Schools, libraries and children's wards keep asking us for a robot companion that a child can meet face to face. So I'd like a child-sized humanoid that walks: between 0.8 and 1.1 m tall with everything on it, in our orange and black. It should notice someone coming near, turn to them, talk and listen, wave, walk slowly and sit down. It carries 100 g in each hand and walks for a quarter of an hour on a charge. One person has to lift it into a car, so keep it under 8 kg. It lives indoors, on dry flat floors, at up to 30 °C, and one of the staff always stands by.

That person must be able to stop all movement with one slap. The robot should stay awake so we can see what happened, and it must not move again just because the stop is released. It charges from the 19 V notebook adapters we already hand out, with the 5.5 x 2.1 mm plug. For set-up it hangs from our gantry on two straps that end in loops of 4 mm cord. Battery and electronics must come out without taking limbs off.

We'd build about 30 a year. I want bought parts, material and outside work under 4,500 euros a robot, and I don't want money tied up in tools. We have the usual small robotics workshop: filament and resin printers, a router, a small mill and lathe, a paint booth and an electronics bench. Outside we can call on moulders, foundries, sheet metal and turning shops, extruders, board makers and cable houses.

**Design reasoning**

**What one leg has to carry**

The target is 5.0 kg. Print weights and cables could bring it to an estimated 6.6 kg, so I size the joints for that: 65 N. A leg weighs about 1.1 kg, which leaves 5.5 kg on the standing hip. Sitting down and stepping on a bent leg load the knees most, and an arm held straight out is the worst for the shoulders.

1. **23 driven axes.** The waist has one, the neck two, each arm four and each leg six. Leaving out hip yaw would save two drives, but the robot could then turn on the spot only by dragging a foot. Wrists and fingers stay rigid; to carry 100 g the hands still need a hook or strap.

2. **Hip roll sits inboard, 30 mm from the midline.** The leg itself is 81 mm out.
   - Inboard: 9.81 x (4.4 kg x 0.030 m + 1.1 kg x 0.111 m) = 2.5 N m.
   - Over the leg: 9.81 x (4.4 x 0.081 + 1.1 x 0.162) = 5.2 N m, more than any servo here can hold continuously.

   So the roll servos lie inside the pelvis. An arm leads out to the upright yaw servo, and the pitch servo hangs below that.

3. **A bus servo directly on every axis.** Belts would move weight out of the limbs, but would add pulleys, tensioners and bearings 23 times. A servo brings motor, steel gears, encoder and driver in one case.

**Three sizes of muscle**

4. **The cost aim keeps the large servo to four axes.** Two small ones on one axis would weigh about the same as a large one (160 g against 165 g). They would take 74 mm along the axis instead of 49 and would fight each other.

| Axes | Needed, N m | Continuous / peak, N m |
|---|---|---|
| Hip roll | 2.5 | 3.2 / 6 |
| Knee, sitting down, weight half a thigh behind it | 5.6 kg x 9.81 x 0.1025 m / 2 = 2.8 | 3.2 / 6 |
| Knee, stepping, shin 23.5° forward, weight 20 mm ahead of the ankle | 6.1 kg x 9.81 x (0.199 m x sin 23.5° - 0.020 m) = 3.6 | 3.2 / 6 |
| Ankles, weight kept within 20 mm of them | 65 N x 0.020 m = 1.3 | 1.6 / 4.5 |
| Hip pitch, leg straight out | 0.9 kg x 9.81 x 0.25 m = 2.2 | 1.6 / 4.5 |
| Waist, hip yaw | no weight to lift | 1.6 / 4.5 |
| Shoulders | 9.81 x (0.53 kg x 0.12 m + 0.1 kg x 0.29 m) = 0.9 | 1 / 2.7 |
| Elbow, neck | about 0.3 at most | 1 / 2.7 |

**Keeping bending off the servo shafts**

5. **Turning joints get their own bearing.** On one leg, the hip yaw joint sees the 5.2 N m of bending worked out above. Waist and hip yaw therefore run on crossed rollers, 20 x 31 x 5 mm. Neck, shoulder pitch and arm yaw carry less and take a 6804. A turned collar on the horn centres the servo, whose screws stand in slots and are tightened after that.

6. **Hinges are held on both sides.** The driven cheek is always 3 mm aluminium, because screws in plastic would creep under torque. At the knee's peak, 6 N m over a section modulus of about 193 mm³ gives 31 MPa at the row of small holes. The sheet yields near 190 MPa.

**Bones inside, paint outside**

7. **A printed frame carries the body, and thin covers hold little more than sensors and boards.** Load-bearing shells would save pieces, but every painted surface would then need joint accuracy. The frame is PETG, because servo cases may reach 60 °C, where PLA softens. The covers are PLA, which sands and paints well.

8. **No moulds.** One shell mould at, say, 8,000 euros adds 270 euros to each of a year's 30 robots. Printing needs no tool.

**Standing on small feet**

9. **The sole is 2 mm rubber, 141.5 mm long and up to 53 mm wide.** It runs from 38.5 mm behind the ankle to 103 mm ahead. I estimate the centre of mass at 12 mm behind the ankle and 495 mm up. That leaves 26.5 mm at the heel, about 3° of backward lean. A child's nudge can use that up, so before any child meets the robot it still needs a wheeled frame, pushed along by staff, that holds it by its two eyes whenever it stands or walks and leaves the stop button free. The frame's footing, the pull on the eyes and a way to sit down in it are to be worked out and tested; it adds cost and a second piece to carry.

**Power that can be slapped off**

10. **An 11.1 V, 3 Ah pack sits in the torso.** It holds 33 Wh; four fifths of that at an estimated 105 W lasts 15 minutes. One leg at peak draws 21 A, and all servos stalled would draw 70 A. The controller holds the sum to 25 A, with a 30 A fuse behind it.

11. **The stop button opens the drive relay and clears a latch that only the controller can set.** The logic is fed ahead of the main fuse, so it stays on.

12. **Each servo has its own 3 A fuse and its own supply cores.** Seven sockets feed the limbs and spine. Limb leads are tied to printed saddles and cross each joint in a slack loop.

**Meeting a child**

13. **Sonar and an infrared sensor look out of the chest, and a camera sits between the eyes.** The eyes and mouth are lit windows. A speaker in the belly and a microphone in the head do the talking and listening.

**How the pieces are made**

- Covers, face and hands: filament-printed PLA, sanded and painted. Barrel covers stand upright on a rim.
- Frame pieces, waist tray and the pale face diffuser: filament-printed PETG. Hip arms, hip blocks, ankle blocks, foot plates and pelvis frame are solid.
- Bearing seats: printed, then milled to size.
- Brackets, cheeks, plates, retainers and discs: 5052 aluminium, laser-cut and anodised; the U brackets get two bends.
- Hubs, collars and spacers: turned 6061.
- Soles and battery pads: laser-cut rubber and foam.
- Boards: FR4.
- Bought: servos, bearings, battery, charger, computer, sensors, switches and screws.

**Order of assembly**

1. Paint the covers. Address and centre each servo, and melt in the inserts.
2. At each turning joint, fit the bearing, then the collar, the servo and the hub.
3. Fit the waist plate and hip roll servos to the pelvis frame.
4. Build the torso with its waist hub and set it on the waist plate.
5. Build each leg link with its leads and cover, join them at the horns and hang the legs.
6. Close the pelvis; add the arms, then the head.
7. Fit the backpack, boards and battery, and plug in the lid.
8. Hang the robot up, power one socket at a time, store the zero positions and close the lid.

For service, four screws free the backpack lid, two more the battery, and four more let the chest front come off with the head left on.

**Check against the brief**

- Height 0.8 to 1.1 m: met; about 923 mm to the crown and 965 mm with an ear blade upright.
- Orange and black: met but for the red clamp discs, to be anodised black.
- Under 8 kg: met at the estimated 6.6 kg, without the sleeves, hand hooks and larger pack.
- Quarter of an hour of walking: to be tested; 15.2 minutes at 105 W leaves nothing for ageing, so the pack must grow.
- 100 g in each hand: within peak torque, but not held until the hands have their hook. Holding an arm straight out for long is to be tested, as the shoulder has little to spare.
- Walking and sitting: peak torques suffice, but stepping on a bent leg can take the knees past their continuous torque, so their heat is to be worked out; balance is to be tested.
- Meeting a child face to face: missed; the wheeled frame, with a way to sit down in it, and the sleeves over joints and servos have to be worked out first.
- Noticing, turning, talking and waving: hardware fitted; to be tested.
- Indoors at up to 30 °C: servo temperature to be tested; nothing is sealed.
- Stopping all movement: missed in part; one slap cuts every drive, but the robot then sags, and the frame must catch it. A second relay is needed in series, in case one welds.
- Staying awake, no restart: planned; the hub board's circuit is still to be drawn and tested.
- 19 V adapter and plug: met; 15 to 28 V in, 5.5 x 2.1 mm socket.
- Straps: met; a 4 mm loop, doubled to 8 mm, passes the two 9 mm eyes, and 65 N on one eye's 80 mm² is 0.8 MPa.
- Battery and electronics out with the limbs on: met for the battery and the boards behind the lid; reaching the inertial sensor in the torso's floor is to be tested with a driver under 78 mm long.
- 30 a year without tools: met for tools; the printers' hours are to be worked out.
- 4,500 euros: not costed; that needs a priced parts list. Printing, flat sheet parts and only four large servos serve it.

Weak spots still open, the first until the frame and the fifth until its sleeves are there, both of which the model still lacks:
- There are no brakes, so the robot sags when stopped and must hang or sit before it is switched off.
- A leg held straight out overloads its hip pitch servo after a short time, so the controller must lower it.
- The pelvis frame gives an estimated half degree on one leg, which the walk must correct.
- The large servo's continuous torque is my estimate, and its hole pattern must be checked on the one we buy.
- Open brackets can pinch fingers, which is one more reason for staff to stand by. Servo cases at 60 °C can also burn them, so sleeves of thick, open mesh that lets the heat out must keep hands off both before any child meets the robot; their cut and fastening are to be worked out, and free movement and servo temperature are to be tested with the sleeves on.
- Chest back and shin cover each keep a sliver under 0.5 mm thick, to be thickened or cut away.

design.py (build123d, millimetres) builds the pieces and their assembly, and ends with product, the parts list, where each made piece names the folder of its shop programs. Its other words: bodies: what moves as one, the first standing still; joins: how the copies of a body hold; joints: a tree, each at 0 in the pose drawn; cables: drawn only; order: each copy with the way it comes from, and how far; show: about six seconds of the product at work; yearly: how many are made in a year; spec: the ratings, loads, sizes and flows of such a product; drives: what moves each axis; tools: tool points with their payload; balances: it walks, flies, swims or balances. Part 1 of 4:

FILE: design.py
"""Companion humanoid: 23 bus servos in a black printed frame, under glossy orange covers."""

import math
from collections import defaultdict, namedtuple
from functools import cache
from itertools import accumulate

from build123d import *


# The robot faces -y and its left is +x. Handed pieces are drawn for the left side.
X, Y, Z = Vector(1, 0, 0), Vector(0, 1, 0), Vector(0, 0, 1)
SIDES = {"left": 1, "right": -1}
FAR = 250

# Walls and fits
SKIN, WALL = 2, 3
PLAY, SOCKET_PLAY, SNUG, LEAD_IN = 0.25, 0.1, 0.05, 0.6  # SOCKET_PLAY prints as a push fit; SNUG only where a cheek or a shell springs to size
CLEAR, PILOT, HEAD_ROOM = 3.4, 2.5, 6.6  # holes for M3 and 2.9 mm screws
SINK_D, INSERT_D, INSERT_L = 6.8, 4, 5.7  # countersink for ISO 10642 M3, and the long M3 heat-set insert
SMALL_PILOT = 1.9  # for 2.2 mm screws
SENSOR_PILOT = 1.45  # for 1.7 mm screws, which pass the sensors' 2 mm holes
BOSS, INSERT_BOSS, SMALL_BOSS, GLUE_PLAY = 8, 9, 5.5, 0.4
GROMMET_HOLE, GROMMET_D, GROMMET_PANEL, GROMMET_LIP, GROMMET_SQUEEZE = 12, 16, 2.1, 1.5, 0.2  # the hole passes a bus plug
LIMB_LEAD_D, TAIL_D, LEAD_D = 4.5, 1.6, 2.4  # a limb's round lead of seven 22 AWG cores, the flat tail of three to one servo, and a signal lead
SIGNAL_D, THIN_D, POWER_D = 1.2, 1.8, 3.6  # single cores of 26, 20 and 12 AWG
SADDLE, SADDLE_TUNNEL = (8, LIMB_LEAD_D, 3.6), (3.2, 1.6)  # a printed bridge that a lead is tied on
TIE_BAND, TIE_HEAD = (2.5, 1), (4.6, 3.6, 4.4)

# Bus servos Feetech STS3215 and STS3250, which share one case: the output axis is z, the horn is on +z and the tail points along +x
SERVO_HEAD, SERVO_TAIL, SERVO_SIDE, SERVO_CORNER = 10.1, 35.1, 12.35, 2
SERVO_FACE, SERVO_RIDGE, RIDGE_HALF = 16, 17.5, 7  # the ledges that take the screws, and the ridge between them
HORN_D, HORN_T, HORN_FACE, HORN_PCD, HORN_SCREW_HEAD = 20, 5, 18.6, 14, (5.5, 2)
FRONT_ROW, HORN_ROW, IDLER_ROW, CASE_HOLE_Y, CASE_HOLE_DEPTH = 8.3, 29, 32.75, 10.25, 7
CASE_PILOT, CASE_THREAD = 1.5, 2  # for tapping screws in the plastic case; M2 in the aluminium one
BUS_SOCKET_X, BUS_SOCKET_Y, BUS_SOCKET_SIZE = 14, 5.2, (4, 10, 5)  # two Molex 5267 3-pin sockets in the idler face
# The rows of screws that each mount takes, on the horn's face (1) and the idler's (-1)
LEG_SOCKET, ARM_SOCKET = {1: (FRONT_ROW, HORN_ROW), -1: (IDLER_ROW,)}, {1: (HORN_ROW,), -1: (IDLER_ROW,)}
BACK_SOCKET, TORQUE_ARM = {-1: (FRONT_ROW, IDLER_ROW)}, {1: (HORN_ROW,)}
SERVO_CLEAR, SERVO_HEAD_ROOM = 2.4, 4.4  # ISO 273 medium holes in a socket
SERVO_SLOT, SERVO_FLOAT = 2.2, 0.3  # the slots in a bearing's housing
SERVO_GRIP, PAD_GRIP = 2.5, 2.6  # under a screw's head in a socket, and in a bearing's housing, where it ends on a whole layer
SOCKET_FACE, SOCKET_MOUTH, SOCKET_SKIRT = 21, 18, 5.5  # a socket's outside, and where its face walls and its side walls begin
SOCKET_SIDE, SOCKET_END = SERVO_SIDE + SOCKET_PLAY, SERVO_TAIL + SOCKET_PLAY

# The large bus servo of hip roll and knee, with the same axes. It is of the Dynamixel XM540's size, and is held by tapped holes in its sides
LARGE_HEAD, LARGE_TAIL, LARGE_SIDE, LARGE_FACE, LARGE_BEVEL = 13.75, 44.75, 16.75, 22, 3
LARGE_HORN_D, LARGE_HORN_FACE, LARGE_THREAD, LARGE_THREAD_DEPTH = 26, 24.6, 2.5, 4
LARGE_ROWS, LARGE_HOLE_Z, LARGE_BUS_X, LARGE_BUS_Y = (4, 36), 8, 24, 6
LARGE_CLEAR, LARGE_HEAD_ROOM, LARGE_SOCKET, LARGE_MOUTH = 3, 5.8, LARGE_SIDE + SOCKET_PLAY, -1  # the socket's side walls begin at its mouth

# Turning joints, along the servo's axis: a collar on the horn and a hub clamp the bearing's inner ring between them
Bearing = namedtuple("Bearing", "name outside width")
BALL, ROLLER = Bearing("Bearing", 32, 7), Bearing("Roller bearing", 31, 5)  # 6804 for neck and arms; crossed rollers RAU 2005 for waist and hips
BEARING_BORE, PRESS, SEAT_D, SEAT_SHOULDER_D = 20, 0.08, 39, 28
SEAT_BACK, SEAT_FLOOR, SEAT_TAIL = SERVO_RIDGE + 0.2, HORN_FACE + 1, (33.5, 14)
COLLAR_SPIGOT, COLLAR_RECESS_D, CENTRE_HOLE_D, CLAMP_GAP = 2, HORN_D + 0.05, 5.7, 0.2
COLLAR_RIM, COLLAR_FLOOR = SEAT_BACK - HORN_FACE, SEAT_FLOOR - HORN_FACE  # from the horn's face
HUB_FLANGE_D, HUB_PILOT_D, HUB_PILOT_H, HUB_CHAMFER = 23, 7, 1.5, 0.4
HUB_SPIGOT_D, HUB_PEG_D = BEARING_BORE - 0.01, HUB_PILOT_D - 0.2
HUB_START, HUB_FACE, SHOULDER_FACE, HUB_GRIP = SEAT_FLOOR + COLLAR_SPIGOT + CLAMP_GAP, 28.1, 36, 4
RETAINER_SCREWS, RETAINER_CORNER = 28, 5.5
# Drive plates, as thick as HUB_GRIP, lie in a pocket of the link that they turn: half width, limits in y, and the screws' x and rows
Plate = namedtuple("Plate", "half ends screw_x rows")
WAIST_PLATE, HIP_PLATE = Plate(11, (-21, 21), 6, (-16, 16)), Plate(16, (-13, 33), 11.5, (-9, 28))
PLATE_CORNER, PLATE_POCKET, PLATE_FLOOR = 2, 3.2, 4.1

# Hinges: a spacer on the small horn and on its idler lifts the fork's cheeks over the servo's socket
SPACER_T, SPACER_CHAMFER = 3, 0.8
FORK_FACE = HORN_FACE + SPACER_T
FORK_INSIDE = FORK_FACE + SNUG

# U brackets and drive cheeks of 3 mm aluminium; a bracket's length runs from the web's outside to the axis
SHEET, BEND_R, BRACKET_W = 3, 4, 22
SHORT_BRACKET, LONG_BRACKET = 38, 42
WEB_HOLES = (24, 14)
CHEEK_WINDOW, CHEEK_WINDOW_AT, CHEEK_HOLES_AT, CHEEK_HOLES_APART = (8, 13), 5, 14, 12  # beyond the cheek's radius
CLAMP_DISC_D = 35
FORK_OUTSIDE = FORK_INSIDE + SHEET
# What a horn asks of its fork: the circle and number of its screws, their holes, the centre hole, and the cheeks' inner face and radius
Horn = namedtuple("Horn", "pcd screws clear centre inside radius")
SMALL_HORN, LARGE_HORN = Horn(HORN_PCD, 4, CLEAR, HUB_PILOT_D, FORK_INSIDE, BRACKET_W / 2), Horn(22, 8, LARGE_CLEAR, 10, LARGE_HORN_FACE + SNUG, 15.5)

# Skeleton, standing straight
HIP_ROLL_Z, PELVIS_Z, WAIST_Z, SHOULDER_Z, NECK_Z, NOD_Z = 516, 522, 565, 720, 753, 822
HIP_ROLL_X, HIP_OUT, HIP_AHEAD, HIP_DROP = 30, 51, 10, 50
THIGH, SHIN, ANKLE_DROP, ANKLE_IN = 205, 199, 44.5, 12.6
ANKLE_AHEAD = SOCKET_END + WALL - FORK_INSIDE  # the drive cheek lies on the block's front
SHOULDER_SERVO_X, SERVO_LIFT = 31.5, 3  # a servo leaves its collar and its screw pads after SERVO_LIFT
SHOULDER_X = SHOULDER_SERVO_X + SHOULDER_FACE + SHORT_BRACKET
ARM_YAW_DROP, UPPER_ARM, ELBOW_AHEAD, WRIST = 77, 147, 4, 105
HIP_X, HIP_Z = HIP_ROLL_X + HIP_OUT, HIP_ROLL_Z - HIP_DROP
ANKLE_Z = HIP_Z - THIGH - SHIN
SOLE_T, FOOT_PLATE_T = 2, 3

LEAN, STOOP = 3.2, 3
POSE = {
    "neck yaw": -4,
    "left shoulder pitch": 26, "left shoulder roll": 25, "left arm yaw": -17, "left elbow": 57,
    "right shoulder pitch": -23, "right shoulder roll": 16.5, "right arm yaw": -6, "right elbow": 13,
    "left hip roll": -3.5, "left hip pitch": -14, "left knee": -6,
    "right hip roll": 11.5, "right hip pitch": 12, "right knee": 0.5,
}

# Skins are rows of (height, half width, depth in front, depth behind), with the fullness of their sections
# Head, from the nodding axis
HELMET = ((-30, 49, 55, 46), (-27, 54, 59, 51), (-18, 59, 62, 57), (0, 63, 63, 65), (30, 65, 64, 70), (56, 64, 62, 69),
          (73, 61, 57, 64), (85, 52, 48, 55), (93, 38, 35, 41), (98, 21, 19, 23), (100, 6, 5, 6))
HELMET_FULL, HELMET_SPLIT = (3.2, 3), 36
FACE_FRONT, FACE_R, FACE_LAP = 57, 115, 2.5
FACE_EDGE = ((0, -23), (28, -22.5), (40, -18), (46.5, -5), (49, 18), (48.5, 35), (45, 42))  # one half, from the chin to the brow
BROW_TOP, BROW_DROP, BROW_HALF, BROW_LIP, BROW_OUT, BROW_BLEND = 56, 18, 53, 6, 6, 25
CROWN_RIB, CROWN_RIB_H, CROWN_RIB_ENDS = (7, 17), 1.2, (-53, 60)
EYE_X, EYE_Z, EYE_R, EYE_STROKE = 25, 35, 10, 4
MOUTH = ((0, 15), (12, 16.5), (22, 18.5), (32, 14), (35.5, 4), (31, -6), (18, -11.5), (0, -13))
CAMERA_Z, CAMERA_D, LENS_D, LENS_BEZEL = 46, 8, 5, 0.8
EAR_Y, EAR_Z, EAR_D, EAR_INSIDE, EAR_FACE, EAR_T = 6, 32, 54, 56, 64, 3.5
BLADE_L, BLADE_T, BLADE_HUB, BLADE_W, BLADE_TILT = 110, 5.5, 30, 32, {"left": 77, "right": 10}
EAR_CAP_D, EAR_CAP_T, EAR_PIVOT_D = 22, 4, 10
NECK_R, NECK_H, NECK_OPENING = 24, 53, ((-26, 26), (-42, 50))
FACE_BOARD, FACE_BOARD_Y, FACE_BOARD_Z, FACE_BOARD_NOTCH = (80, 67), -41, 12.5, (20, 6)
FACE_POSTS = ((-28, 25.5), (28, 25.5), (0, -17.5))
FACE_POST_CLEAR = 6.5  # where the upper two pass the diffuser
MICROPHONE_AT, MICROPHONE_D, MICROPHONE_H = (41, 8), 9.7, 4.5

# Torso, from the waist
CHEST = ((58, 84, 66, 67), (66, 87, 67, 69), (77, 88, 67, 70), (100, 82, 63, 70), (125, 73, 56, 68), (142, 66, 51, 65),
         (160, 63, 47, 61), (178, 63, 44, 54), (186, 62, 42, 50), (189, 60, 40, 48))
CHEST_FULL, CHEST_BACK, DECK_T, RELIEF = (2.6, 4), 55.5, 2.5, 1.4
BIB = ((21, 89), (30, 101), (30, 144), (44, 149), (62, 143), (100, 134))  # upper edge of the raised lower panel
BIB_SEAM = (1.2, 0.6)  # a fine line from each corner of that panel down to the hem
BREAST_PLATE, BREAST_RIDGE = ((22, 184), (29, 174), (29, 147), (0, 140)), ((1, 88), (1, 143))
CHEST_SCREWS, CHEST_TONGUE = ((86.2, 8, 80), (76.4, 8, 112)), (47.5, 6)  # the halves meet at the sides
COLLAR_R, COLLAR_H, COLLAR_WALL = 35, 13, 4
SCOOP = ((0, 60.5), (16, 60.5), (28, 64), (32, 84))  # radius and distance from the middle
SONAR_Z, SONAR_Y, SONAR_APART, SONAR_D, SONAR_HOLES = 158, -37.5, 26, 16, ((-20.5, -8), (20.5, 8))  # HC-SR04
DOME_Z, DOME_Y, DOME_D, DOME_HOLES = 75, -60.5, 23, ((-14.25, 0), (14.25, 0))  # HC-SR501
HEM = ((-80, 60), (-62, 60.5), (-35, 64), (0, 66.5), (80, 66.5))  # seen from the side
BELLY = ((13, 71, 55, 51), (20, 73, 57, 52), (40, 75, 58, 52), (67.5, 75, 58, 52))
TRAY = ((0, 62, 47, 44), (3, 65, 49, 46), (13, 67, 51, 47), (22, 68, 52, 48))
BELLY_FULL, BELLY_LUG_X = (2.5, 3), 63.5
SPEAKER_Z, SPEAKER_D, SPEAKER_Y = 42, 28, -53
PACK_W, PACK_BOTTOM, PACK_TOP, PACK_RISE, PACK_DEPTH, PACK_CORNER, LID_DEPTH = 164, 13, 210, 22, 58, 24, 9
BOARD_T, POST_H = 1.6, 5
# Inside of the torso
SHOULDER_H, FRAME_TOP = SHOULDER_Z - WAIST_Z, CHEST[-1][0] - DECK_T
FRAME_INSIDE, FRAME_T, FRAME_HALF, FRAME_FOOT, FRAME_SCREW_X = SHOULDER_SERVO_X + SEAT_BACK, 5, 26, 7, 53
STRAP_EYE, STRAP_EYE_D, STRAP_EYE_R, STRAP_EYE_T = (42, 140), 9, 9.5, 8  # behind each shoulder, for the straps that it hangs in
STRAP_WINDOW = (44, 33, (128, 155))  # takes the chest's corner away round the eye
BATTERY, BATTERY_Z, BAR_Z, BAR_SCREW_X = (92, 42, 26), 71, 88, 62
FOAM, FOAM_GAP, BATTERY_SIDE = (60, 10, 3), 2, BATTERY[0] / 2 + 0.6
PACK_SCREW_Z, CABLE_WINDOW = (74, 120), ((-22, 22), (104, 124))
PACK_FLOOR = CHEST_BACK + SKIN
HUB_BOARD, HUB_BOARD_Z, HUB_BOARD_HOLES = (140, 48), 45.5, (132, 40)
MAIN_FUSE_AT, FUSE_PEG_D = (-25.3, 7), 2.4
BUS_X, BUS_Y = {"hip": 18, "knee": 36, "arm": 55}, -11.2  # the limbs' sockets, to each side of that for waist and neck
HUB_PLUGS = {  # middles of the sockets on the hub board
    "spine": (0, BUS_Y), **{f"{side} {lead}": (-k * x, BUS_Y) for side, k in SIDES.items() for lead, x in BUS_X.items()},
    "battery": (-45, 10), "charger": (-64, 6), "switch": (32, 18), "converter": (40.5, 18), "stop": (49, 18), "controller": (64, 5),
}
PORT_Y = 102  # where the leg leads leave the backpack's underside
FACE_PLUG = (31, -27)
STOP_AT, ROCKER_AT, JACK_AT, CHARGER_AT, CHARGER = (0, 114), (-48, 114), (48, 114), (58, 170), (44, 24)
LID_RIBS, LID_RIB_H, LID_RIB_RUN = (22, 18), 16, (40, 68)  # from the stop button; where the long ribs taper

# Pelvis, from its middle
PELVIS = ((-31, 8, 8, 8), (-30, 21, 22, 22), (-24, 31, 35, 35), (-12, 42, 44, 44), (5, 56, 50, 50), (22, 68, 54, 54), (32, 72, 55, 55), (41, 71, 54, 54))
PELVIS_FULL, LEG_HOLE_X, LEG_HOLE_Y, LEG_HOLE_TOP = (3, 3), 16, 33, 39
PELVIS_PANEL = ((14, -19), (42, 14), (42, 27), (80, 27), (80, 38))
PELVIS_BAND, WAIST_HOLE_D = 12, 53
KEEL, PELVIS_SCREW_Z = 40, (4, 32)
REAR_HOLE_Y, RIM_END, RIM_RELIEF = 41, 57, 2  # behind the seam, the leg opening is wider and its rim is cut back, for the hip's plugs and ties
HIP_COLLAR, HIP_TONGUE = 28, 12.5  # the roll servos' sockets are closed from so far over the axis, and half so wide below
HIP_BEAM, HIP_OUTER_WALL = 8, 4  # their front and rear walls, which carry the body to the standing leg, and the wall between these
TIE_PAD, TAIL_HOLE_D = ((26, 44), 58, (-10, 30)), 11  # on the pelvis' back

# Limb covers: profiles of (radius, height) from the joint above them
ARM_BARREL = ((33.5, -52), (35.8, -62), (37.3, -75), (38, -92), (37.2, -115), (35.6, -134))
ARM_WALL, ARM_COLLAR_R, ARM_COLLAR_TOP, ARM_COLLAR_SLANT, ARM_SCREW_Z = 1.8, 28.5, -31, 12, -46
ARM_PANEL = ((12, -58), (12, -80), (27, -84), (27, -106), (17, -114), (17, -131), (45, -131), (45, -58))
ARM_ARCH = 5  # the lower rim rises in front
DRUM_R, DRUM_BOTTOM = 26, -150
FOREARM_BARREL, FOREARM_R, FOREARM_SCREW_Z = ((30.4, -40), (32.8, -52), (34.7, -71), (33.8, -86), (30.7, -98)), 28.5, -91
FOREARM_PANEL = ((19, -46), (19, -62), (24, -66), (24, -82), (45, -82), (45, -46))
FOREARM_DIP = ((-15, FOREARM_BARREL[0][1]), (-6, -19))  # the slope of the core's rim, seen from the side; ahead of it the rim is flush with the cover's
THIGH_R, THIGH_TOP, THIGH_SLANT, THIGH_BOTTOM, THIGH_SCREW_Z = 34.5, -35, 22, -171, -60
SHIN_BARREL = ((37.8, -34), (39, -55), (39.5, -85), (38.3, -125), (34.5, -164))
SHIN_LIP, SHIN_TOP, SHIN_SEATS, SHIN_SCREW_Z = 35.7, -23, (33, 31.7), -152
SHIN_PANEL = ((29, -38), (29, -84), (22, -94), (22, -140), (45, -140), (45, -38))
PANEL_H, COVER_PLAY, COVER_SCREW_ANGLES = 0.7, 0.2, (-35, 35)
BONE, BONE_WALL, BULKHEAD_T = (38, 26), 2.4, 8
HIP_WEB, HIP_WEB_TOP, HIP_GUSSET, ANKLE_FLOOR, TOE_RIB = 5, 12, 26, 7, (6, 11)
HIP_CHEEK_SCREWS, HIP_CHEEK_FOOT, HIP_CHEEK_LOW = ((30.5, 7), (30.5, -13.5), (24, -20)), 9, -28.5  # from the roll axis
ANKLE_CHEEK_SCREWS, ANKLE_CHEEK_BAND, ANKLE_CHEEK_ROOT = (-14, 0, 14), (19.5, 5.5), (-14, 12)  # across the block
KNEE_CAP_Y, KNEE_BEND, KNEE_END_WALL = 24, 120, 12

# Hand, from the wrist: palm rows; fingers as (place across the palm, length, spread, curl)
PALM = ((-52, 4, 15, 15), (-49, 6.5, 19, 19), (-41, 8, 20.5, 20.5), (-26, 9, 19, 18), (-13, 8, 13, 12), (-4, 7.5, 9.5, 9.5))
FINGERS, FINGER_R, KNUCKLE_Z = ((-14.7, 47, -6, 54), (-4.9, 54, -1, 46), (4.9, 51, 3, 42), (14.7, 42, 8, 44)), 4.4, -40
THUMB, THUMB_R = ((0, -6, -15), (-7, -15, -22), (-15, -20, -30), (-23, -21, -40)), 5.5
WRIST_SPIGOT, WRIST_CUFF, HAND_SET = (12, 16, 5), (20, 26, 8), (9, 0, 12)

# Shoe: rows from heel to toe of (distance ahead of the ankle, half width, height above and below its welt)
SHOE = ((-40, 9, 5, 12), (-38, 17, 17, 18), (-31, 25, 30, 24), (-17, 27, 38, 24), (20, 27, 41, 24), (40, 27, 39, 24),
        (60, 28, 30, 24), (80, 29, 24, 24), (96, 25, 19, 20), (105, 16, 12, 15), (109, 5, 4, 9))
SHOE_FULL, WELT_Z, SHOE_COLLAR_Z, SHOE_OPENING = (3.2, 3), 9, 28, (-42, 27)
TOE_SCREWS, HEEL_SCREWS, SHOE_GRIP = ((0, -52), (0, -88)), ((0, 32),), 1.6  # their heads stand in the sole's holes, 1 mm off the floor
SOLE, SOLE_CORNERS = ((38.5, 25), (-103, 27)), (18, 24)  # heel and toe: end and half width
# A buttress from the cradle to the heel; a block and, under the idler's screws, a slab carry it across the heel. Limits in x, and outlines from the side
HEEL_BUTTRESS = ((11, 17), ((2, 4), (2, 23), (9, 23), (9, 29), (18, 29), (36, 11), (36, 4)))
HEEL_BLOCK, HEEL_SLAB = ((-3, 11), ((15, 4), (15, 18), (27, 18), (27, 4))), ((-27, 11), ((12, 4), (12, 8.5), (36, 8.5), (36, 4)))


# ---------------------------------------------------------------- Features


def block(x, y, z, r=0, along=Axis.Z, mode=Mode.ADD):
    """A block between three pairs of limits; r rounds its edges along one axis."""
    low, high = zip(*map(sorted, (x, y, z)))
    solid = Solid.make_box(*(b - a for a, b in zip(low, high)), Plane(low))
    add(solid.fillet(r, solid.edges().filter_by(along)) if r else solid, mode=mode)


def both(half):
    return -half, half


def spot(at, out):
    """A place whose z points out of the work, as a screw's does."""
    return Location(Plane(at, z_dir=out))


def boss(places, d, bottom, top, mode=Mode.ADD):
    with Locations(*places), Locations((0, 0, (top + bottom) / 2)):
        Cylinder(d / 2, top - bottom, mode=mode)


def hole(places, d, bottom, top):
    boss(places, d, bottom, top, Mode.SUBTRACT)


def screw_seats(places, grip, room=0, d=CLEAR, head=HEAD_ROOM):
    """Clearance holes under the heads, and counterbores over them."""
    hole(places, d, -grip - 0.2, 0.2)
    if room:
        hole(places, head, 0, room)


def countersinks(places, grip, room=0):
    """Holes for countersunk M3 screws, and the driver's way to them."""
    with Locations(*places):
        add(turned((0, room), (SINK_D / 2, room), *[(SINK_D / 2, 0)] * bool(room), (CLEAR / 2, (CLEAR - SINK_D) / 2), (CLEAR / 2, -grip), (0, -grip)), mode=Mode.SUBTRACT)


def insert_holes(places, grip):
    """Under screws that pass a plate as thick as grip."""
    hole(places, INSERT_D, -grip - INSERT_L - 1.5, -grip)


def prism(plane, outline, low, high, corner=0):
    """A polygon on a plane, drawn out between two offsets."""
    face = Face(Wire.make_polygon(outline))
    face = face.fillet_2d(corner, face.vertices()) if corner else face
    return Solid.extrude(plane.offset(low) * face, plane.z_dir * (high - low))


def whole(half):
    """The closed outline of which half is the side with x >= 0."""
    return [*half, *((-x, z) for x, z in reversed(half) if x)]


def turned(*runs):
    """A body of revolution about z. Each run is a point (radius, height), or a row of points for a smooth curve."""
    runs = [[Vector(r, 0, z) for r, z in (run if isinstance(run[0], (tuple, list)) else [run])] for run in runs]
    curves = [Edge.make_spline(run) for run in runs if len(run) > 1]
    lines = [Edge.make_line(a[-1], b[0]) for a, b in zip(runs, runs[1:] + runs[:1])]
    return Solid.revolve(Face(Wire(curves + lines)), 360, Axis.Z).rotate(Axis.Z, 90)


def grown(profile, by):
    return [(r + by, z) for r, z in profile]


def smoothed(rows, count=22):
    """Rows at even steps, on curves that pass through the given ones and never overshoot them."""
    steps = [math.hypot(b[0] - a[0], max(abs(v - u) for u, v in zip(a[1:], b[1:]))) for a, b in zip(rows, rows[1:])]
    rates = [[(v - u) / h for u, v in zip(a, b)] for a, b, h in zip(rows, rows[1:], steps)]
    slopes = [rates[0], *([2 * p * q / (p + q) if p * q > 0 else 0 for p, q in zip(a, b)] for a, b in zip(rates, rates[1:])), rates[-1]]
    starts, out = [0, *accumulate(steps)], []
    for i in range(count):
        s = i * starts[-1] / (count - 1)
        k = max(j for j in range(len(steps)) if starts[j] <= s)
        t, h = (s - starts[k]) / steps[k], steps[k]
        out.append([(1 + 2 * t) * (1 - t) ** 2 * a + t * (1 - t) ** 2 * h * p + t * t * (3 - 2 * t) * b + t * t * (t - 1) * h * q
                    for a, b, p, q in zip(rows[k], rows[k + 1], slopes[k], slopes[k + 1])])
    return out


def outline(z, half, front, back, full, count=28):
    """A closed section. full is 2 for an ellipse and more for a squarer one: in front, and behind."""
    points = []
    for k in range(count):
        c, s = math.cos(turn := math.tau * (k / count + 0.25)), math.sin(turn)
        r = (abs(c) ** full[s > 0] + abs(s) ** full[s > 0]) ** (-1 / full[s > 0])
        points.append(Vector(half * r * c, (back if s > 0 else front) * r * s, z))
    return Wire(Edge.make_spline(points, periodic=True, parameters=list(range(count + 1))))


def skin(rows, full, count=22):
    return Solid.make_loft([outline(*row, full) for row in smoothed(rows, count)])


def swollen(rows, by, start=0, end=0):
    """Rows a wall further out (or in, if negative); start and end move the first and the last row along."""
    moved = []
    for k, row in enumerate(rows):
        a, b = rows[max(k - 1, 0)], rows[min(k + 1, len(rows) - 1)]
        z = row[0] + start + (end - start) * (row[0] - rows[0][0]) / (rows[-1][0] - rows[0][0])
        moved.append((z, *(row[i] + by * math.hypot(1, (b[i] - a[i]) / (b[0] - a[0])) for i in (1, 2, 3))))
    return moved


def scaled(rows, by, start, end):
    """The same for a domed skin, whose small rows shrink in proportion."""
    most = [max(row[i] for row in rows) for i in (1, 2, 3)]
    along = lambda z: z + start + (end - start) * (z - rows[0][0]) / (rows[-1][0] - rows[0][0])
    return [(along(row[0]), *(v * (1 + by / m) for v, m in zip(row[1:], most))) for row in rows]


def front_of(rows, full, x, z):
    """The y of a skin's front."""
    _, half, front, _ = min(smoothed(rows, 400), key=lambda row: abs(row[0] - z))
    return -front * (1 - (abs(x) / half) ** full[0]) ** (1 / full[0])


def mirrored(left):
    with BuildPart() as right:
        add(left)
        mirror(about=Plane.YZ, mode=Mode.REPLACE)
    return right.part


# ---------------------------------------------------------------- What every joint shares


def servo_at(at, horn, tail):
    return Location(Plane(at, x_dir=tail, z_dir=horn))


def handed(servo, k):
    plane = Plane(servo)
    return servo_at(*(Vector(k * v.X, v.Y, v.Z) for v in (plane.origin, plane.z_dir, plane.x_dir)))


def horn_spots(servo, height, horn=SMALL_HORN):
    """The screws of the horn (height > 0), or the four of the idler."""
    return [servo * spot(place.position + Z * height, Z * height) for place in PolarLocations(horn.pcd / 2, horn.screws if height > 0 else 4, 45).local_locations]


def case_spots(servo, mount):
    grip = PAD_GRIP if mount is TORQUE_ARM else SERVO_GRIP
    return [servo * spot((x, y, face * (SERVO_FACE + grip)), Z * face) for face, rows in mount.items() for x in rows for y in both(CASE_HOLE_Y)]


def side_spots(servo, sides=(1, -1)):
    """The screws in the sides of a large servo."""
    return [servo * spot((x, k * (LARGE_SOCKET + WALL), z), Y * k) for k in sides for x in LARGE_ROWS for z in both(LARGE_HOLE_Z)]


def retainer_spots(servo):
    return [servo * Pos(x, y, SEAT_FLOOR + ROLLER.width + SHEET) for x in both(RETAINER_SCREWS / 2) for y in both(RETAINER_SCREWS / 2)]


def plate_place(servo):
    """A drive plate's face on the hub; its y is the servo's tail."""
    return servo * Pos(0, 0, HUB_FACE) * Rot(0, 0, -90)


def plate_spots(place, plate, height=HUB_GRIP + PLATE_FLOOR):
    return [place * Pos(x, y, height) for x in both(plate.screw_x) for y in plate.rows]


def web_spots(bracket, lift=0):
    return [bracket * Pos(place.position + Z * (SHEET + lift)) for place in GridLocations(*WEB_HOLES, 2, 2).local_locations]


def cover_spots(radius, z):
    """Two screws at the back of a limb cover"""
    return [Rot(0, 0, angle) * spot((0, radius, z), Y) for angle in COVER_SCREW_ANGLES]


def socket_walls(servo):
    """A closed box round the servo's tail, with a lead-in on its side walls."""
    with BuildPart(mode=Mode.PRIVATE) as walls:
        block((SOCKET_SKIRT, SOCKET_END + WALL), both(SOCKET_SIDE + WALL), both(SOCKET_FACE), 2, Axis.X)
        mouth = [(SOCKET_SKIRT, SOCKET_SIDE + LEAD_IN), (SOCKET_SKIRT + LEAD_IN, SOCKET_SIDE)]
        add(prism(Plane.XY, mouth + [(x, -y) for x, y in reversed(mouth)], *both(SERVO_FACE + SOCKET_PLAY)), mode=Mode.SUBTRACT)
    add(servo * walls.part)


def socket_room(servo, mount):
    """The pocket that the servo is pushed into tail first, the way past its horns and its bus plugs, and the screw holes."""
    face, reach = SERVO_FACE + SOCKET_PLAY, FORK_OUTSIDE + 5
    with Locations(servo):
        block((-SERVO_TAIL, SOCKET_END), both(SOCKET_SIDE), both(face), mode=Mode.SUBTRACT)
        block((0, SOCKET_END), both(RIDGE_HALF + PLAY), both(SERVO_RIDGE + PLAY), mode=Mode.SUBTRACT)
        for k in (1, -1):
            eared = FRONT_ROW in mount.get(k, ())
            mouth = SOCKET_SKIRT if eared else SOCKET_MOUTH
            way_in = [(mouth + LEAD_IN, face), (mouth, face + LEAD_IN), (mouth, reach), (-SERVO_TAIL, reach), (-SERVO_TAIL, face)]
            add(prism(Plane.XZ, [(x, k * z) for x, z in way_in], *both(SOCKET_SIDE)), mode=Mode.SUBTRACT)
            if eared:
                hole([spot((0, 0, 0), Z * k)], HORN_D + 1.2, 0, reach)
                block((0, FRONT_ROW + WALL), both(SOCKET_SIDE), (k * (SERVO_FACE + SERVO_GRIP), k * reach), mode=Mode.SUBTRACT)
        block((FRONT_ROW + WALL, SOCKET_MOUTH), both(BUS_SOCKET_Y + BUS_SOCKET_SIZE[1] / 2 + PLAY), (-reach, 0), mode=Mode.SUBTRACT)
    screw_seats(case_spots(servo, mount), SERVO_GRIP, 10, SERVO_CLEAR, SERVO_HEAD_ROOM)


def shared_room(servo, mount):
    """The same in a piece that serves both sides, and so takes its servo with the horn to the left or to the right."""
    for k in SIDES.values():
        socket_room(handed(servo, k), {1: mount[1], -1: (*mount[1][:-1], *mount[-1])})


def large_room(servo, sides=(1, -1)):
    """The pocket that a large servo is pushed into tail first, until its bevelled corners stop it, and the screw holes."""
    side, end, lip = LARGE_SOCKET, LARGE_TAIL + SOCKET_PLAY, LARGE_BEVEL - 1
    half = [(LARGE_MOUTH, side + LEAD_IN), (LARGE_MOUTH + LEAD_IN, side), (end - LARGE_BEVEL, side), (end - 1, side - lip), (end, side - lip)]
    add(servo * prism(Plane.XY, half + [(x, -y) for x, y in reversed(half)], *both(LARGE_FACE + SOCKET_PLAY)), mode=Mode.SUBTRACT)
    screw_seats(side_spots(servo, sides), WALL, 20, LARGE_CLEAR, LARGE_HEAD_ROOM)


def tie_at(at, out, along, d=LIMB_LEAD_D):
    """Where a lead is tied down: a place on a wall with its x along the lead, and the lead's thickness."""
    return servo_at(at, out, along), d


def saddles(*ties, sides=(1,)):
    """A bridge with ramped ends for each cable tie; a piece that serves both sides has them on both"""
    (length, width, height), (gap, rise) = SADDLE, SADDLE_TUNNEL
    with BuildPart(mode=Mode.PRIVATE) as bridge:
        add(prism(Plane.XZ, whole([(length / 2 + height, 0), (length / 2, height)]), *both(width / 2)))
        block(both(gap / 2), both(width), (0, rise), mode=Mode.SUBTRACT)
    add([handed(place, k) * bridge.part for place, _ in ties for k in sides])


def seat_plate(servo, bearing=BALL):
    """The bearing's housing, which stands clear of the servo but for two pads under its tail screws."""
    rim, (end, half) = SEAT_FLOOR + bearing.width, SEAT_TAIL
    with Locations(servo):
        if bearing is ROLLER:
            block(both(SEAT_D / 2), both(SEAT_D / 2), (SEAT_BACK, rim), RETAINER_CORNER)
        else:
            boss([Pos()], SEAT_D, SEAT_BACK, rim)
        block((0, end), both(half), (SEAT_BACK, rim), 3)
        for k in (1, -1):
            block((HORN_ROW - WALL, HORN_ROW + WALL), (k * (RIDGE_HALF + PLAY), k * (half - 1)), (SERVO_FACE, SEAT_BACK))


def seat_bores(servo, bearing=BALL):
    """The bearing seat with its shoulder and lead-in. The servo centres itself in the collar, so its two screws stand in slots."""
    r, rim = (bearing.outside - PRESS) / 2, SEAT_FLOOR + bearing.width
    with Locations(servo):
        add(turned((0, SERVO_FACE), (SEAT_SHOULDER_D / 2, SERVO_FACE), (SEAT_SHOULDER_D / 2, SEAT_FLOOR), (r, SEAT_FLOOR),
                   (r, rim - LEAD_IN), (r + LEAD_IN, rim), (0, rim)), mode=Mode.SUBTRACT)
    with Locations(*case_spots(servo, TORQUE_ARM)):
        block(both(SERVO_SLOT / 2 + SERVO_FLOAT), both(SERVO_SLOT / 2), (-PAD_GRIP, 0), 1, mode=Mode.SUBTRACT)
    hole(case_spots(servo, TORQUE_ARM), SERVO_HEAD_ROOM + 2 * SERVO_FLOAT, 0, rim - SERVO_FACE - PAD_GRIP)
    if bearing is ROLLER:
        insert_holes(retainer_spots(servo), SHEET)


def hub_face(servo, counterbore):
    """Where a lightly loaded link sits on a joint hub: the pilot's hole and four screws."""
    hole([servo], HUB_PILOT_D + 0.2, HUB_FACE, HUB_FACE + HUB_PILOT_H + 0.5)
    screw_seats(horn_spots(servo, HUB_FACE + HUB_GRIP), HUB_GRIP, counterbore, head=6.2)


def plate_pocket(servo, plate, room):
    """A drive plate turns its link by the walls of this pocket. The hub's screws pass through the print and bear on the plate."""
    place, (front, back) = plate_place(servo), plate.ends
    with Locations(place):
        block(both(plate.half + SOCKET_PLAY), (front - SOCKET_PLAY, back + SOCKET_PLAY), (0, HUB_GRIP), PLATE_CORNER - 0.5, mode=Mode.SUBTRACT)
    hole(horn_spots(servo, HUB_FACE + HUB_GRIP), 6.2, 0, PLATE_FLOOR + room)
    countersinks(plate_spots(place, plate), PLATE_FLOOR, room)


def cheek_outline(root, horn):
    """A fork's cheek in the servo's plane: round about the horn, and running straight to the corners of its root, given clockwise."""
    r = horn.radius
    touch = [Vector(corner).normalized().rotate(Axis.Z, k * math.degrees(math.acos(r / Vector(corner).length))) * r for corner, k in ((root[0], 1), (root[-1], -1))]
    with BuildSketch(mode=Mode.PRIVATE) as cheek:
        with BuildLine():
            Polyline(touch[0], *root, touch[1])
            ThreePointArc(touch[1], -(Vector(root[0]) + Vector(root[-1])).normalized() * r, touch[0])
        make_face()
    return cheek.sketch


def idler_cheek(servo, root, horn=SMALL_HORN):
    """The printed cheek of a fork, which only steadies the joint."""
    add(servo * Solid.extrude(Pos(0, 0, -horn.inside) * cheek_outline(root, horn).face(), -Z * SHEET))
    screw_seats(horn_spots(servo, -horn.inside - SHEET, horn), SHEET, d=horn.clear)


# ---------------------------------------------------------------- Brackets and hubs


def u_bracket(length, horn=SMALL_HORN):
    """The web lies on z = 0; the cheeks rise to an axis along x."""
    outside = horn.inside + SHEET
    with BuildPart() as bracket:
        block(both(outside), both(BRACKET_W), (0, FAR), BEND_R + SHEET, Axis.Y)
        block(both(horn.inside), both(BRACKET_W), (SHEET, FAR), BEND_R, Axis.Y, Mode.SUBTRACT)
        extrude(Plane.YZ.shift_origin((0, 0, length)) * bracket_cheek(length, horn), outside, both=True, mode=Mode.INTERSECT)
        with BuildSketch():
            horn_holes(Mode.ADD)
        extrude(amount=SHEET, mode=Mode.SUBTRACT)
        screw_seats(web_spots(Pos()) + small_cheek_holes(length, horn), SHEET)
    return bracket.part


def bracket_cheek(length, horn):
    """From the axis down to the web's outside. A cheek that is wider than the web narrows to it short of the bend."""
    waist = [(BRACKET_W / 2, BEND_R + 2 * SHEET - length)] if horn.radius > BRACKET_W / 2 else []
    with BuildSketch(mode=Mode.PRIVATE) as cheek:
        add(cheek_outline(whole([*waist, (BRACKET_W / 2, -length)]), horn))
        horn_holes(Mode.SUBTRACT, horn)
        with Locations((0, -horn.radius - CHEEK_WINDOW_AT)):
            RectangleRounded(*reversed(CHEEK_WINDOW), 1.5, mode=Mode.SUBTRACT)
    return cheek.sketch


def small_cheek_holes(length, horn):
    return [spot((k * (horn.inside + SHEET), y, length - horn.radius - CHEEK_HOLES_AT), X * k) for k in (1, -1) for y in both(CHEEK_HOLES_APART / 2)]


def horn_holes(mode, horn=SMALL_HORN):
    Circle(horn.centre / 2, mode=mode)
    with PolarLocations(horn.pcd / 2, horn.screws, 45):
        Circle(horn.clear / 2, mode=mode)


def make_short_bracket():
    return u_bracket(SHORT_BRACKET)


def make_long_bracket():
    return u_bracket(LONG_BRACKET)


def make_knee_bracket():
    return u_bracket(LONG_BRACKET, LARGE_HORN)


def make_clamp_disc():
    with BuildPart() as disc:
        with BuildSketch():
            Circle(CLAMP_DISC_D / 2)
            with GridLocations(*WEB_HOLES, 2, 2):
                Circle(CLEAR / 2, mode=Mode.SUBTRACT)
        extrude(amount=SHEET)
    return disc.part


def drive_cheek(root, screws, horn=SMALL_HORN):
    """The aluminium cheek of a printed fork. It is clamped on the horn metal to metal, butts on a shoulder of the print and is centred by countersunk screws."""
    with BuildPart() as cheek:
        with BuildSketch():
            add(cheek_outline(root, horn))
            horn_holes(Mode.SUBTRACT, horn)
        extrude(amount=SHEET)
        countersinks([Pos(x, y, SHEET) for x, y in screws], SHEET)
    return cheek.part


def drive_plate(plate):
    """Clamped on the hub at z = 0, with four tapped holes for its link"""
    with BuildPart() as part:
        block(both(plate.half), plate.ends, (0, HUB_GRIP), PLATE_CORNER)
        with BuildSketch():
            horn_holes(Mode.ADD)
        extrude(amount=HUB_GRIP, mode=Mode.SUBTRACT)
        hole(plate_spots(Pos(), plate, 0), 3, 0, HUB_GRIP)
    return part.part


def make_waist_plate():
    return drive_plate(WAIST_PLATE)


def make_hip_plate():
    return drive_plate(HIP_PLATE)


RETAINER_HOLES = retainer_spots(Pos(0, 0, -SEAT_FLOOR - ROLLER.width))


def make_bearing_retainer():
    """Clamps the roller bearing's outer ring on the shoulder of its seat"""
    with BuildPart() as retainer:
        block(both(SEAT_D / 2), both(SEAT_D / 2), (0, SHEET), RETAINER_CORNER)
        Hole(SEAT_SHOULDER_D / 2)
        countersinks(RETAINER_HOLES, SHEET)
    return retainer.part


def make_horn_spacer():
    """Centred on the head of the horn's own screw and tacked there with retaining compound; its chamfer leads the fork on."""
    with BuildPart() as spacer:
        boss([Pos()], HORN_D, 0, SPACER_T)
        chamfer(spacer.edges().sort_by(Axis.Z)[-1], SPACER_CHAMFER)
        Hole(CENTRE_HOLE_D / 2)
        with PolarLocations(HORN_PCD / 2, 4, 45):
            Hole(CLEAR / 2)
    return spacer.part


def make_horn_collar():
    """Stands on the horn at z = 0: a recess that centres the horn, a flange under the bearing's inner ring and a spigot for its bore"""
    spigot, flange, recess, c = HUB_SPIGOT_D / 2, HUB_FLANGE_D / 2, COLLAR_RECESS_D / 2, HUB_CHAMFER
    rim, floor = COLLAR_RIM, COLLAR_FLOOR
    with BuildPart() as collar:
        with BuildSketch(Plane.XZ):
            Polygon((0, 0), (recess, 0), (recess, rim + c), (recess + c, rim), (flange, rim), (flange, floor), (spigot, floor),
                    (spigot, floor + COLLAR_SPIGOT - c), (spigot - c, floor + COLLAR_SPIGOT), (0, floor + COLLAR_SPIGOT), align=None)
        revolve(axis=Axis.Z)
        Hole(CENTRE_HOLE_D / 2)
        with PolarLocations(HORN_PCD / 2, 4, 45):
            Hole(CLEAR / 2)
    return collar.part


def hub_lengths(bearing, face):
    """Of the spigot, and up to the face that carries the link."""
    return SEAT_FLOOR + bearing.width - HUB_START, face - HUB_START


def hub(bearing, face):
    """A spigot from z = 0 for the bearing's bore, a flange on its inner ring and a pilot for the link."""
    spigot, flange, pilot, c = HUB_SPIGOT_D / 2, HUB_FLANGE_D / 2, HUB_PEG_D / 2, HUB_CHAMFER
    step, length = hub_lengths(bearing, face)
    with BuildPart() as part:
        with BuildSketch(Plane.XZ):
            Polygon((0, 0), (spigot - c, 0), (spigot, c), (spigot, step), (flange, step), (flange, length - c), (flange - c, length),
                    (pilot, length), (pilot, length + HUB_PILOT_H - c), (pilot - c, length + HUB_PILOT_H), (0, length + HUB_PILOT_H), align=None)
        revolve(axis=Axis.Z)
        with PolarLocations(HORN_PCD / 2, 4, 45):
            Hole(CLEAR / 2)
    return part.part


def make_joint_hub():
    return hub(BALL, HUB_FACE)


def make_drive_hub():
    return hub(ROLLER, HUB_FACE)


def make_shoulder_hub():
    return hub(BALL, SHOULDER_FACE)


# ---------------------------------------------------------------- Head, from the nodding axis

NOD_SERVO = servo_at((0, 0, NOD_Z - NECK_Z), X, -Z)  # in the neck
HEAD_BRACKET = Pos(0, 0, SHORT_BRACKET) * Rot(180, 0, 0)
HELMET_SPOTS = [spot((k * (EAR_FACE - 3.5), EAR_Y + y, EAR_Z), X * k) for k in (1, -1) for y in both(14)]
CAP_SPOTS = [spot((x, HELMET_SPLIT + 2 * WALL + 8, SHORT_BRACKET + 4.5), Y) for x in both(36)]
EARS = {side: servo_at((k * EAR_FACE, EAR_Y, EAR_Z), X * k, Z) for side, k in SIDES.items()}
FACE_BOARD_SPOTS = [spot((x, FACE_BOARD_Y, z), Y) for x, z in FACE_POSTS]
MICROPHONE = Pos(*MICROPHONE_AT, HELMET[0][0] + WALL)


def brow_height(x):
    return BROW_TOP - BROW_DROP * (x / BROW_HALF) ** 2


def face_window(margin, low=0, high=FAR):
    """The face opening, widened by a margin and drawn out to the front."""
    corner_x, corner_z = FACE_EDGE[-1]
    with BuildSketch(Plane.XZ) as window:
        with BuildLine():
            Spline([(-x, z) for x, z in reversed(FACE_EDGE[1:])] + list(FACE_EDGE))
            ThreePointArc((corner_x, corner_z), (0, BROW_TOP - 0.6), (-corner_x, corner_z))
        make_face()
        if margin:
            offset(amount=margin)
    return Solid.extrude(Pos(0, -low, 0) * window.sketch.face(), -Y * (high - low))


def behind_face(depth):
    """All that lies more than a depth behind the face panel's front."""
    return Solid.make_cylinder(FACE_R - depth, FAR, Plane((0, FACE_R - FACE_FRONT, -FAR / 2), x_dir=Y))


def smile(margin):
    """The two arched eyes and the mouth, drawn out to the front."""
    with BuildSketch(Plane.XZ) as shapes:
        with BuildLine():
            Spline(whole(MOUTH), periodic=True)
        make_face()
        with Locations((-EYE_X, EYE_Z), (EYE_X, EYE_Z)):
            SlotArc(Edge.make_circle(EYE_R, start_angle=-8, end_angle=188), EYE_STROKE)
        if margin:
            offset(amount=margin)
    return [Solid.extrude(face, -Y * FAR) for face in shapes.sketch.faces()]


def brow():
    """The visor's lip: it grows out of the forehead and follows the arch of the face."""
    sections = []
    for k in range(-4, 5):
        x = BROW_HALF * k / 4
        z, out = brow_height(x), BROW_OUT * (1 - 0.3 * (k / 4) ** 2)
        blend = BROW_BLEND * (1 - 0.35 * (k / 4) ** 2)
        low, high = front_of(HELMET, HELMET_FULL, x, z), front_of(HELMET, HELMET_FULL, x, z + blend)
        corners = [(high + 1.2, z + blend), (low - out, z + BROW_LIP), (low - out + 1.5, z - 1.5), (low + 9, z - 1.5), (high + 9, z + blend)]
        sections.append(Wire.make_polygon([(x, y, h) for y, h in corners]))
    return Solid.make_loft(sections)

@cache
def helmet():
    outside = skin(HELMET, HELMET_FULL, 26)
    room = skin(scaled(HELMET, -SKIN - 0.2, SKIN, -SKIN), HELMET_FULL, 26)
    crown = skin(scaled(HELMET, CROWN_RIB_H, 0, CROWN_RIB_H), HELMET_FULL, 26)
    front, back = CROWN_RIB_ENDS
    ribs = [prism(Plane.YZ, [(front, BROW_TOP), (back, BROW_TOP), (back, FAR), (front, FAR)], k * CROWN_RIB[0], k * CROWN_RIB[1]) for k in (1, -1)]
    with BuildPart() as inside:  # what the room leaves standing
        boss(EARS.values(), EAR_D - 12, EAR_INSIDE - EAR_FACE, 5)
        boss(CAP_SPOTS, 10, -WALL, 45)
        boss([MICROPHONE], MICROPHONE_D + 4, -WALL, 2)
    with BuildPart() as shell:
        add(outside)
        add(brow())
        add([crown & rib for rib in ribs])
        boss(EARS.values(), EAR_D - 1, -6, 0)
        hole(EARS.values(), EAR_D + 1, 0, 5)
        add((room & behind_face(0)) - inside.part, mode=Mode.SUBTRACT)
        add(face_window(0, 30), mode=Mode.SUBTRACT)
        add(face_window(FACE_LAP + PLAY, 30) & behind_face(0), mode=Mode.SUBTRACT)
        block(*NECK_OPENING, (-40, -18), 16, mode=Mode.SUBTRACT)
    return shell.part


def make_helmet():
    with BuildPart() as front:
        add(helmet())
        split(bisect_by=Plane.XZ.offset(-HELMET_SPLIT), keep=Keep.TOP)
        screw_seats(HELMET_SPOTS, 5, 5)
        hole(EARS.values(), PILOT, EAR_INSIDE - EAR_FACE, 0)
        hole([MICROPHONE], MICROPHONE_D + GLUE_PLAY, 0, MICROPHONE_H)
        hole([MICROPHONE], 2.5, -2 * WALL, 0)
    return front.part


def make_helmet_back():
    """Closes the head, with two screws into the head frame"""
    with BuildPart() as back:
        add(helmet())
        split(bisect_by=Plane.XZ.offset(-HELMET_SPLIT), keep=Keep.BOTTOM)
        screw_seats(CAP_SPOTS, WALL, 50)
    return back.part


def make_face_panel():
    with BuildPart() as panel:
        add(face_window(FACE_LAP, 30) & behind_face(0))
        with BuildPart(mode=Mode.PRIVATE) as room:
            add(behind_face(SKIN))
            hole(FACE_BOARD_SPOTS, SMALL_BOSS, -30, -BOARD_T)
            hole([spot((0, -FACE_FRONT, CAMERA_Z), Y)], CAMERA_D + 3, -5, 9)
        add(room.part, mode=Mode.SUBTRACT)
        add(smile(0.15), mode=Mode.SUBTRACT)
        hole(FACE_BOARD_SPOTS, SMALL_PILOT, -7.5, 0)
        with Locations(spot((0, -FACE_FRONT, CAMERA_Z), Y)):  # the camera's hole, with a bevelled rim
            add(turned((0, -1), (LENS_D / 2 + LENS_BEZEL + 1, -1), (LENS_D / 2, LENS_BEZEL), (LENS_D / 2, SKIN), (0, SKIN)), mode=Mode.SUBTRACT)
        hole([spot((0, -FACE_FRONT, CAMERA_Z), Y)], CAMERA_D + GLUE_PLAY, SKIN, 10)
    return panel.part


def make_face_diffuser():
    """Pale plastic that fills the eye and mouth windows and is lit from behind."""
    with BuildPart() as diffuser:
        add(behind_face(SKIN + 0.1))
        block(both(40), (-FAR, -30), (-14.5, 49), 6, Axis.Y, Mode.INTERSECT)
        add([shape & behind_face(0) for shape in smile(0)])
        add(behind_face(SKIN + 1.3), mode=Mode.SUBTRACT)
        hole(FACE_BOARD_SPOTS[:2], FACE_POST_CLEAR, -30, 0)
        block(both(7), (-FAR, 0), (CAMERA_Z - 6.5, FAR), 3, Axis.Y, Mode.SUBTRACT)
    return diffuser.part


def make_ear_disc():
    with BuildPart() as disc:
        Cylinder(EAR_D / 2, EAR_T, align=(Align.CENTER, Align.CENTER, Align.MIN))
        fillet(disc.edges().sort_by(Axis.Z)[-1], 1.5)
        add(turned((19, EAR_T), (19.8, EAR_T - 0.8), (21.2, EAR_T - 0.8), (22, EAR_T)), mode=Mode.SUBTRACT)
        boss([Pos()], EAR_PIVOT_D - 0.3, EAR_T, EAR_T + BLADE_T - 0.5)
        Hole(CLEAR / 2)
    return disc.part


def make_ear_blade():
    """An aerial-like blade on each ear, clamped at any angle by the ear screw."""
    with BuildPart() as blade:
        with BuildSketch():
            Polygon((0, -BLADE_HUB / 2 + 1), (BLADE_L, -BLADE_HUB / 2 + 1), (BLADE_L - 14, BLADE_W / 4), (38, BLADE_W - BLADE_HUB / 2), (0, BLADE_HUB / 2 - 1), align=None)
            fillet(vertices().sort_by(Axis.X)[2:], 4)
            Circle(BLADE_HUB / 2)
            Circle(EAR_PIVOT_D / 2, mode=Mode.SUBTRACT)
        extrude(amount=BLADE_T)
    return blade.part


def make_ear_cap():
    with BuildPart() as cap:
        Cylinder(EAR_CAP_D / 2, EAR_CAP_T, align=(Align.CENTER, Align.CENTER, Align.MIN))
        fillet(cap.edges().sort_by(Axis.Z)[-1], 1.2)
        screw_seats([Pos(0, 0, 2)], 2, EAR_CAP_T)
    return cap.part


def make_head_frame():
    """A beam from ear to ear on the nodding bracket"""
    top = SHORT_BRACKET + 9
    with BuildPart() as frame:
        block(both(19), both(11), (SHORT_BRACKET, top), 3)
        block(both(EAR_INSIDE - SNUG), both(9), (top - 5, top))
        for k in (1, -1):
            block((k * (EAR_INSIDE - 9), k * (EAR_INSIDE - SNUG)), (EAR_Y - 19, EAR_Y + 19), (EAR_Z - 5, top), 4, Axis.X)
        for x, y, z in (place.position for place in CAP_SPOTS):
            block((x - 4, x + 4), (0, y - WALL), (SHORT_BRACKET, top))
        hole(web_spots(HEAD_BRACKET), PILOT, -14.5, 0)
        hole(HELMET_SPOTS + CAP_SPOTS, PILOT, -14.5, 0)
        hole(EARS.values(), CLEAR, -13, 0)
    return frame.part


def make_neck():
    """A tube on the yaw hub, with the socket of the nodding servo."""
    yaw = Pos(0, 0, -HUB_FACE)
    plug = NOD_Z - NECK_Z - SOCKET_END - WALL
    with BuildPart() as neck:
        add(turned((0, 0), (NECK_R - LEAD_IN, 0), (NECK_R, LEAD_IN), (NECK_R, NECK_H - 1), (NECK_R - 1, NECK_H), (0, NECK_H)))
        add(turned((0, HUB_GRIP), (NECK_R - 2.4, HUB_GRIP), (NECK_R - 2.4, plug - 10), (11.5, plug), (11.5, NECK_H), (0, NECK_H)), mode=Mode.SUBTRACT)
        socket_room(NOD_SERVO, ARM_SOCKET)
        hub_face(yaw, 0)
    return neck.part


# ---------------------------------------------------------------- Torso, from the waist

WAIST_SERVO = servo_at((0, 0, SEAT_FLOOR + ROLLER.width), -Z, Y)
NECK_SERVO = servo_at((0, 0, NECK_Z - WAIST_Z - HUB_FACE), Z, Y)
SHOULDER_SERVOS = {side: servo_at((k * SHOULDER_SERVO_X, 0, SHOULDER_H), X * k, -Z) for side, k in SIDES.items()}
TRAY_SPOTS = [spot((x, y, 3), -Z) for x in both(FRAME_SCREW_X - 1) for y in both(FRAME_HALF - 5)]
BELLY_SPOTS = [Pos(x, 0, TRAY[-1][0] + WALL) for x in both(BELLY_LUG_X)]
DECK_SPOTS = [Pos(x, 0, CHEST[-1][0] - 0.5) for x in both(FRAME_SCREW_X)]
PACK_SPOTS = [spot((x, PACK_FLOOR, z), Y) for x in both(FRAME_SCREW_X) for z in PACK_SCREW_Z]
BAR_FACE = PACK_FLOOR + 7
BAR_SPOTS = [spot((x, BAR_FACE + WALL, BAR_Z), Y) for x in both(BAR_SCREW_X)]
LID_FACE = CHEST_BACK + PACK_DEPTH
LID_SPOTS = [spot((x, LID_FACE + WALL, z), Y) for x in both(PACK_W / 2 - 7) for z in (72, 132)]
SPEAKER = spot((0, SPEAKER_Y, SPEAKER_Z), Y)
CHEST_SPOTS = [spot((k * x, y, z), X * k) for x, y, z in CHEST_SCREWS for k in (1, -1)]
ARM_PORTS = {side: spot((k * 59.9, 39.1, SHOULDER_H + 13), (X * k).rotate(Axis.Z, k * 23)) for side, k in SIDES.items()}
LEG_PORTS = {f"{side} {lead}": spot((k * BUS_X[lead], PORT_Y, PACK_BOTTOM), -Z) for side, k in SIDES.items() for lead in ("hip", "knee")}
BATTERY_ROOF = BATTERY_Z + BATTERY[2] + FOAM_GAP

# Boards: place (z out of the face that the screws bear on, x along the board), thickness, holes
Module = namedtuple("Module", "place thickness holes")


def grid(x, y):
    return [(i * x / 2, j * y / 2) for i in (-1, 1) for j in (-1, 1)]


def in_pack(x, z, along=-X):
    return servo_at((x, PACK_FLOOR + POST_H + BOARD_T, z), Y, along)


MODULES = {
    "Hub board": Module(in_pack(0, HUB_BOARD_Z), BOARD_T, grid(*HUB_BOARD_HOLES)),
    "Computer": Module(in_pack(38, 160, -Z), BOARD_T, [(x - 10, y) for x, y in grid(58, 49)]),  # Raspberry Pi hole pattern
    "Motion controller": Module(in_pack(-48, 166), BOARD_T, grid(34, 54)[1:3]),
    "Converter": Module(in_pack(-8, 168, Z), BOARD_T, grid(44, 20)[1:3]),
    "Charger": Module(servo_at((CHARGER_AT[0], LID_FACE + LID_DEPTH - SKIN - POST_H - 1 - BOARD_T, CHARGER_AT[1]), -Y, Z), BOARD_T, grid(38, 18)),  # inside the lid
    "Amplifier": Module(servo_at((0, -FRAME_HALF - POST_H - BOARD_T, 106), -Y, X), BOARD_T, grid(18, 20)[1:3]),
    "Inertial sensor": Module(Pos(0, -31, WALL + POST_H + 1 + BOARD_T), BOARD_T, [(-7.5, 5), (7.5, 5)]),
    "Sonar": Module(servo_at((0, SONAR_Y + BOARD_T, SONAR_Z), Y, X), BOARD_T, SONAR_HOLES),
    "Infrared sensor": Module(servo_at((0, DOME_Y + BOARD_T, DOME_Z), Y, X), BOARD_T, DOME_HOLES),
}


def module_spots(*names):
    return [MODULES[name].place * Pos(x, y) for name in names for x, y in MODULES[name].holes]


def board_posts(*names):
    boss(module_spots(*names), SMALL_BOSS, -BOARD_T - POST_H - 1.5, -BOARD_T)
    hole(module_spots(*names), SMALL_PILOT, -7.3, 0)


def battery_window(low, high):
    block(both(BATTERY_SIDE), (low, high), (BATTERY_Z - 0.4, BATTERY_ROOF), mode=Mode.SUBTRACT)
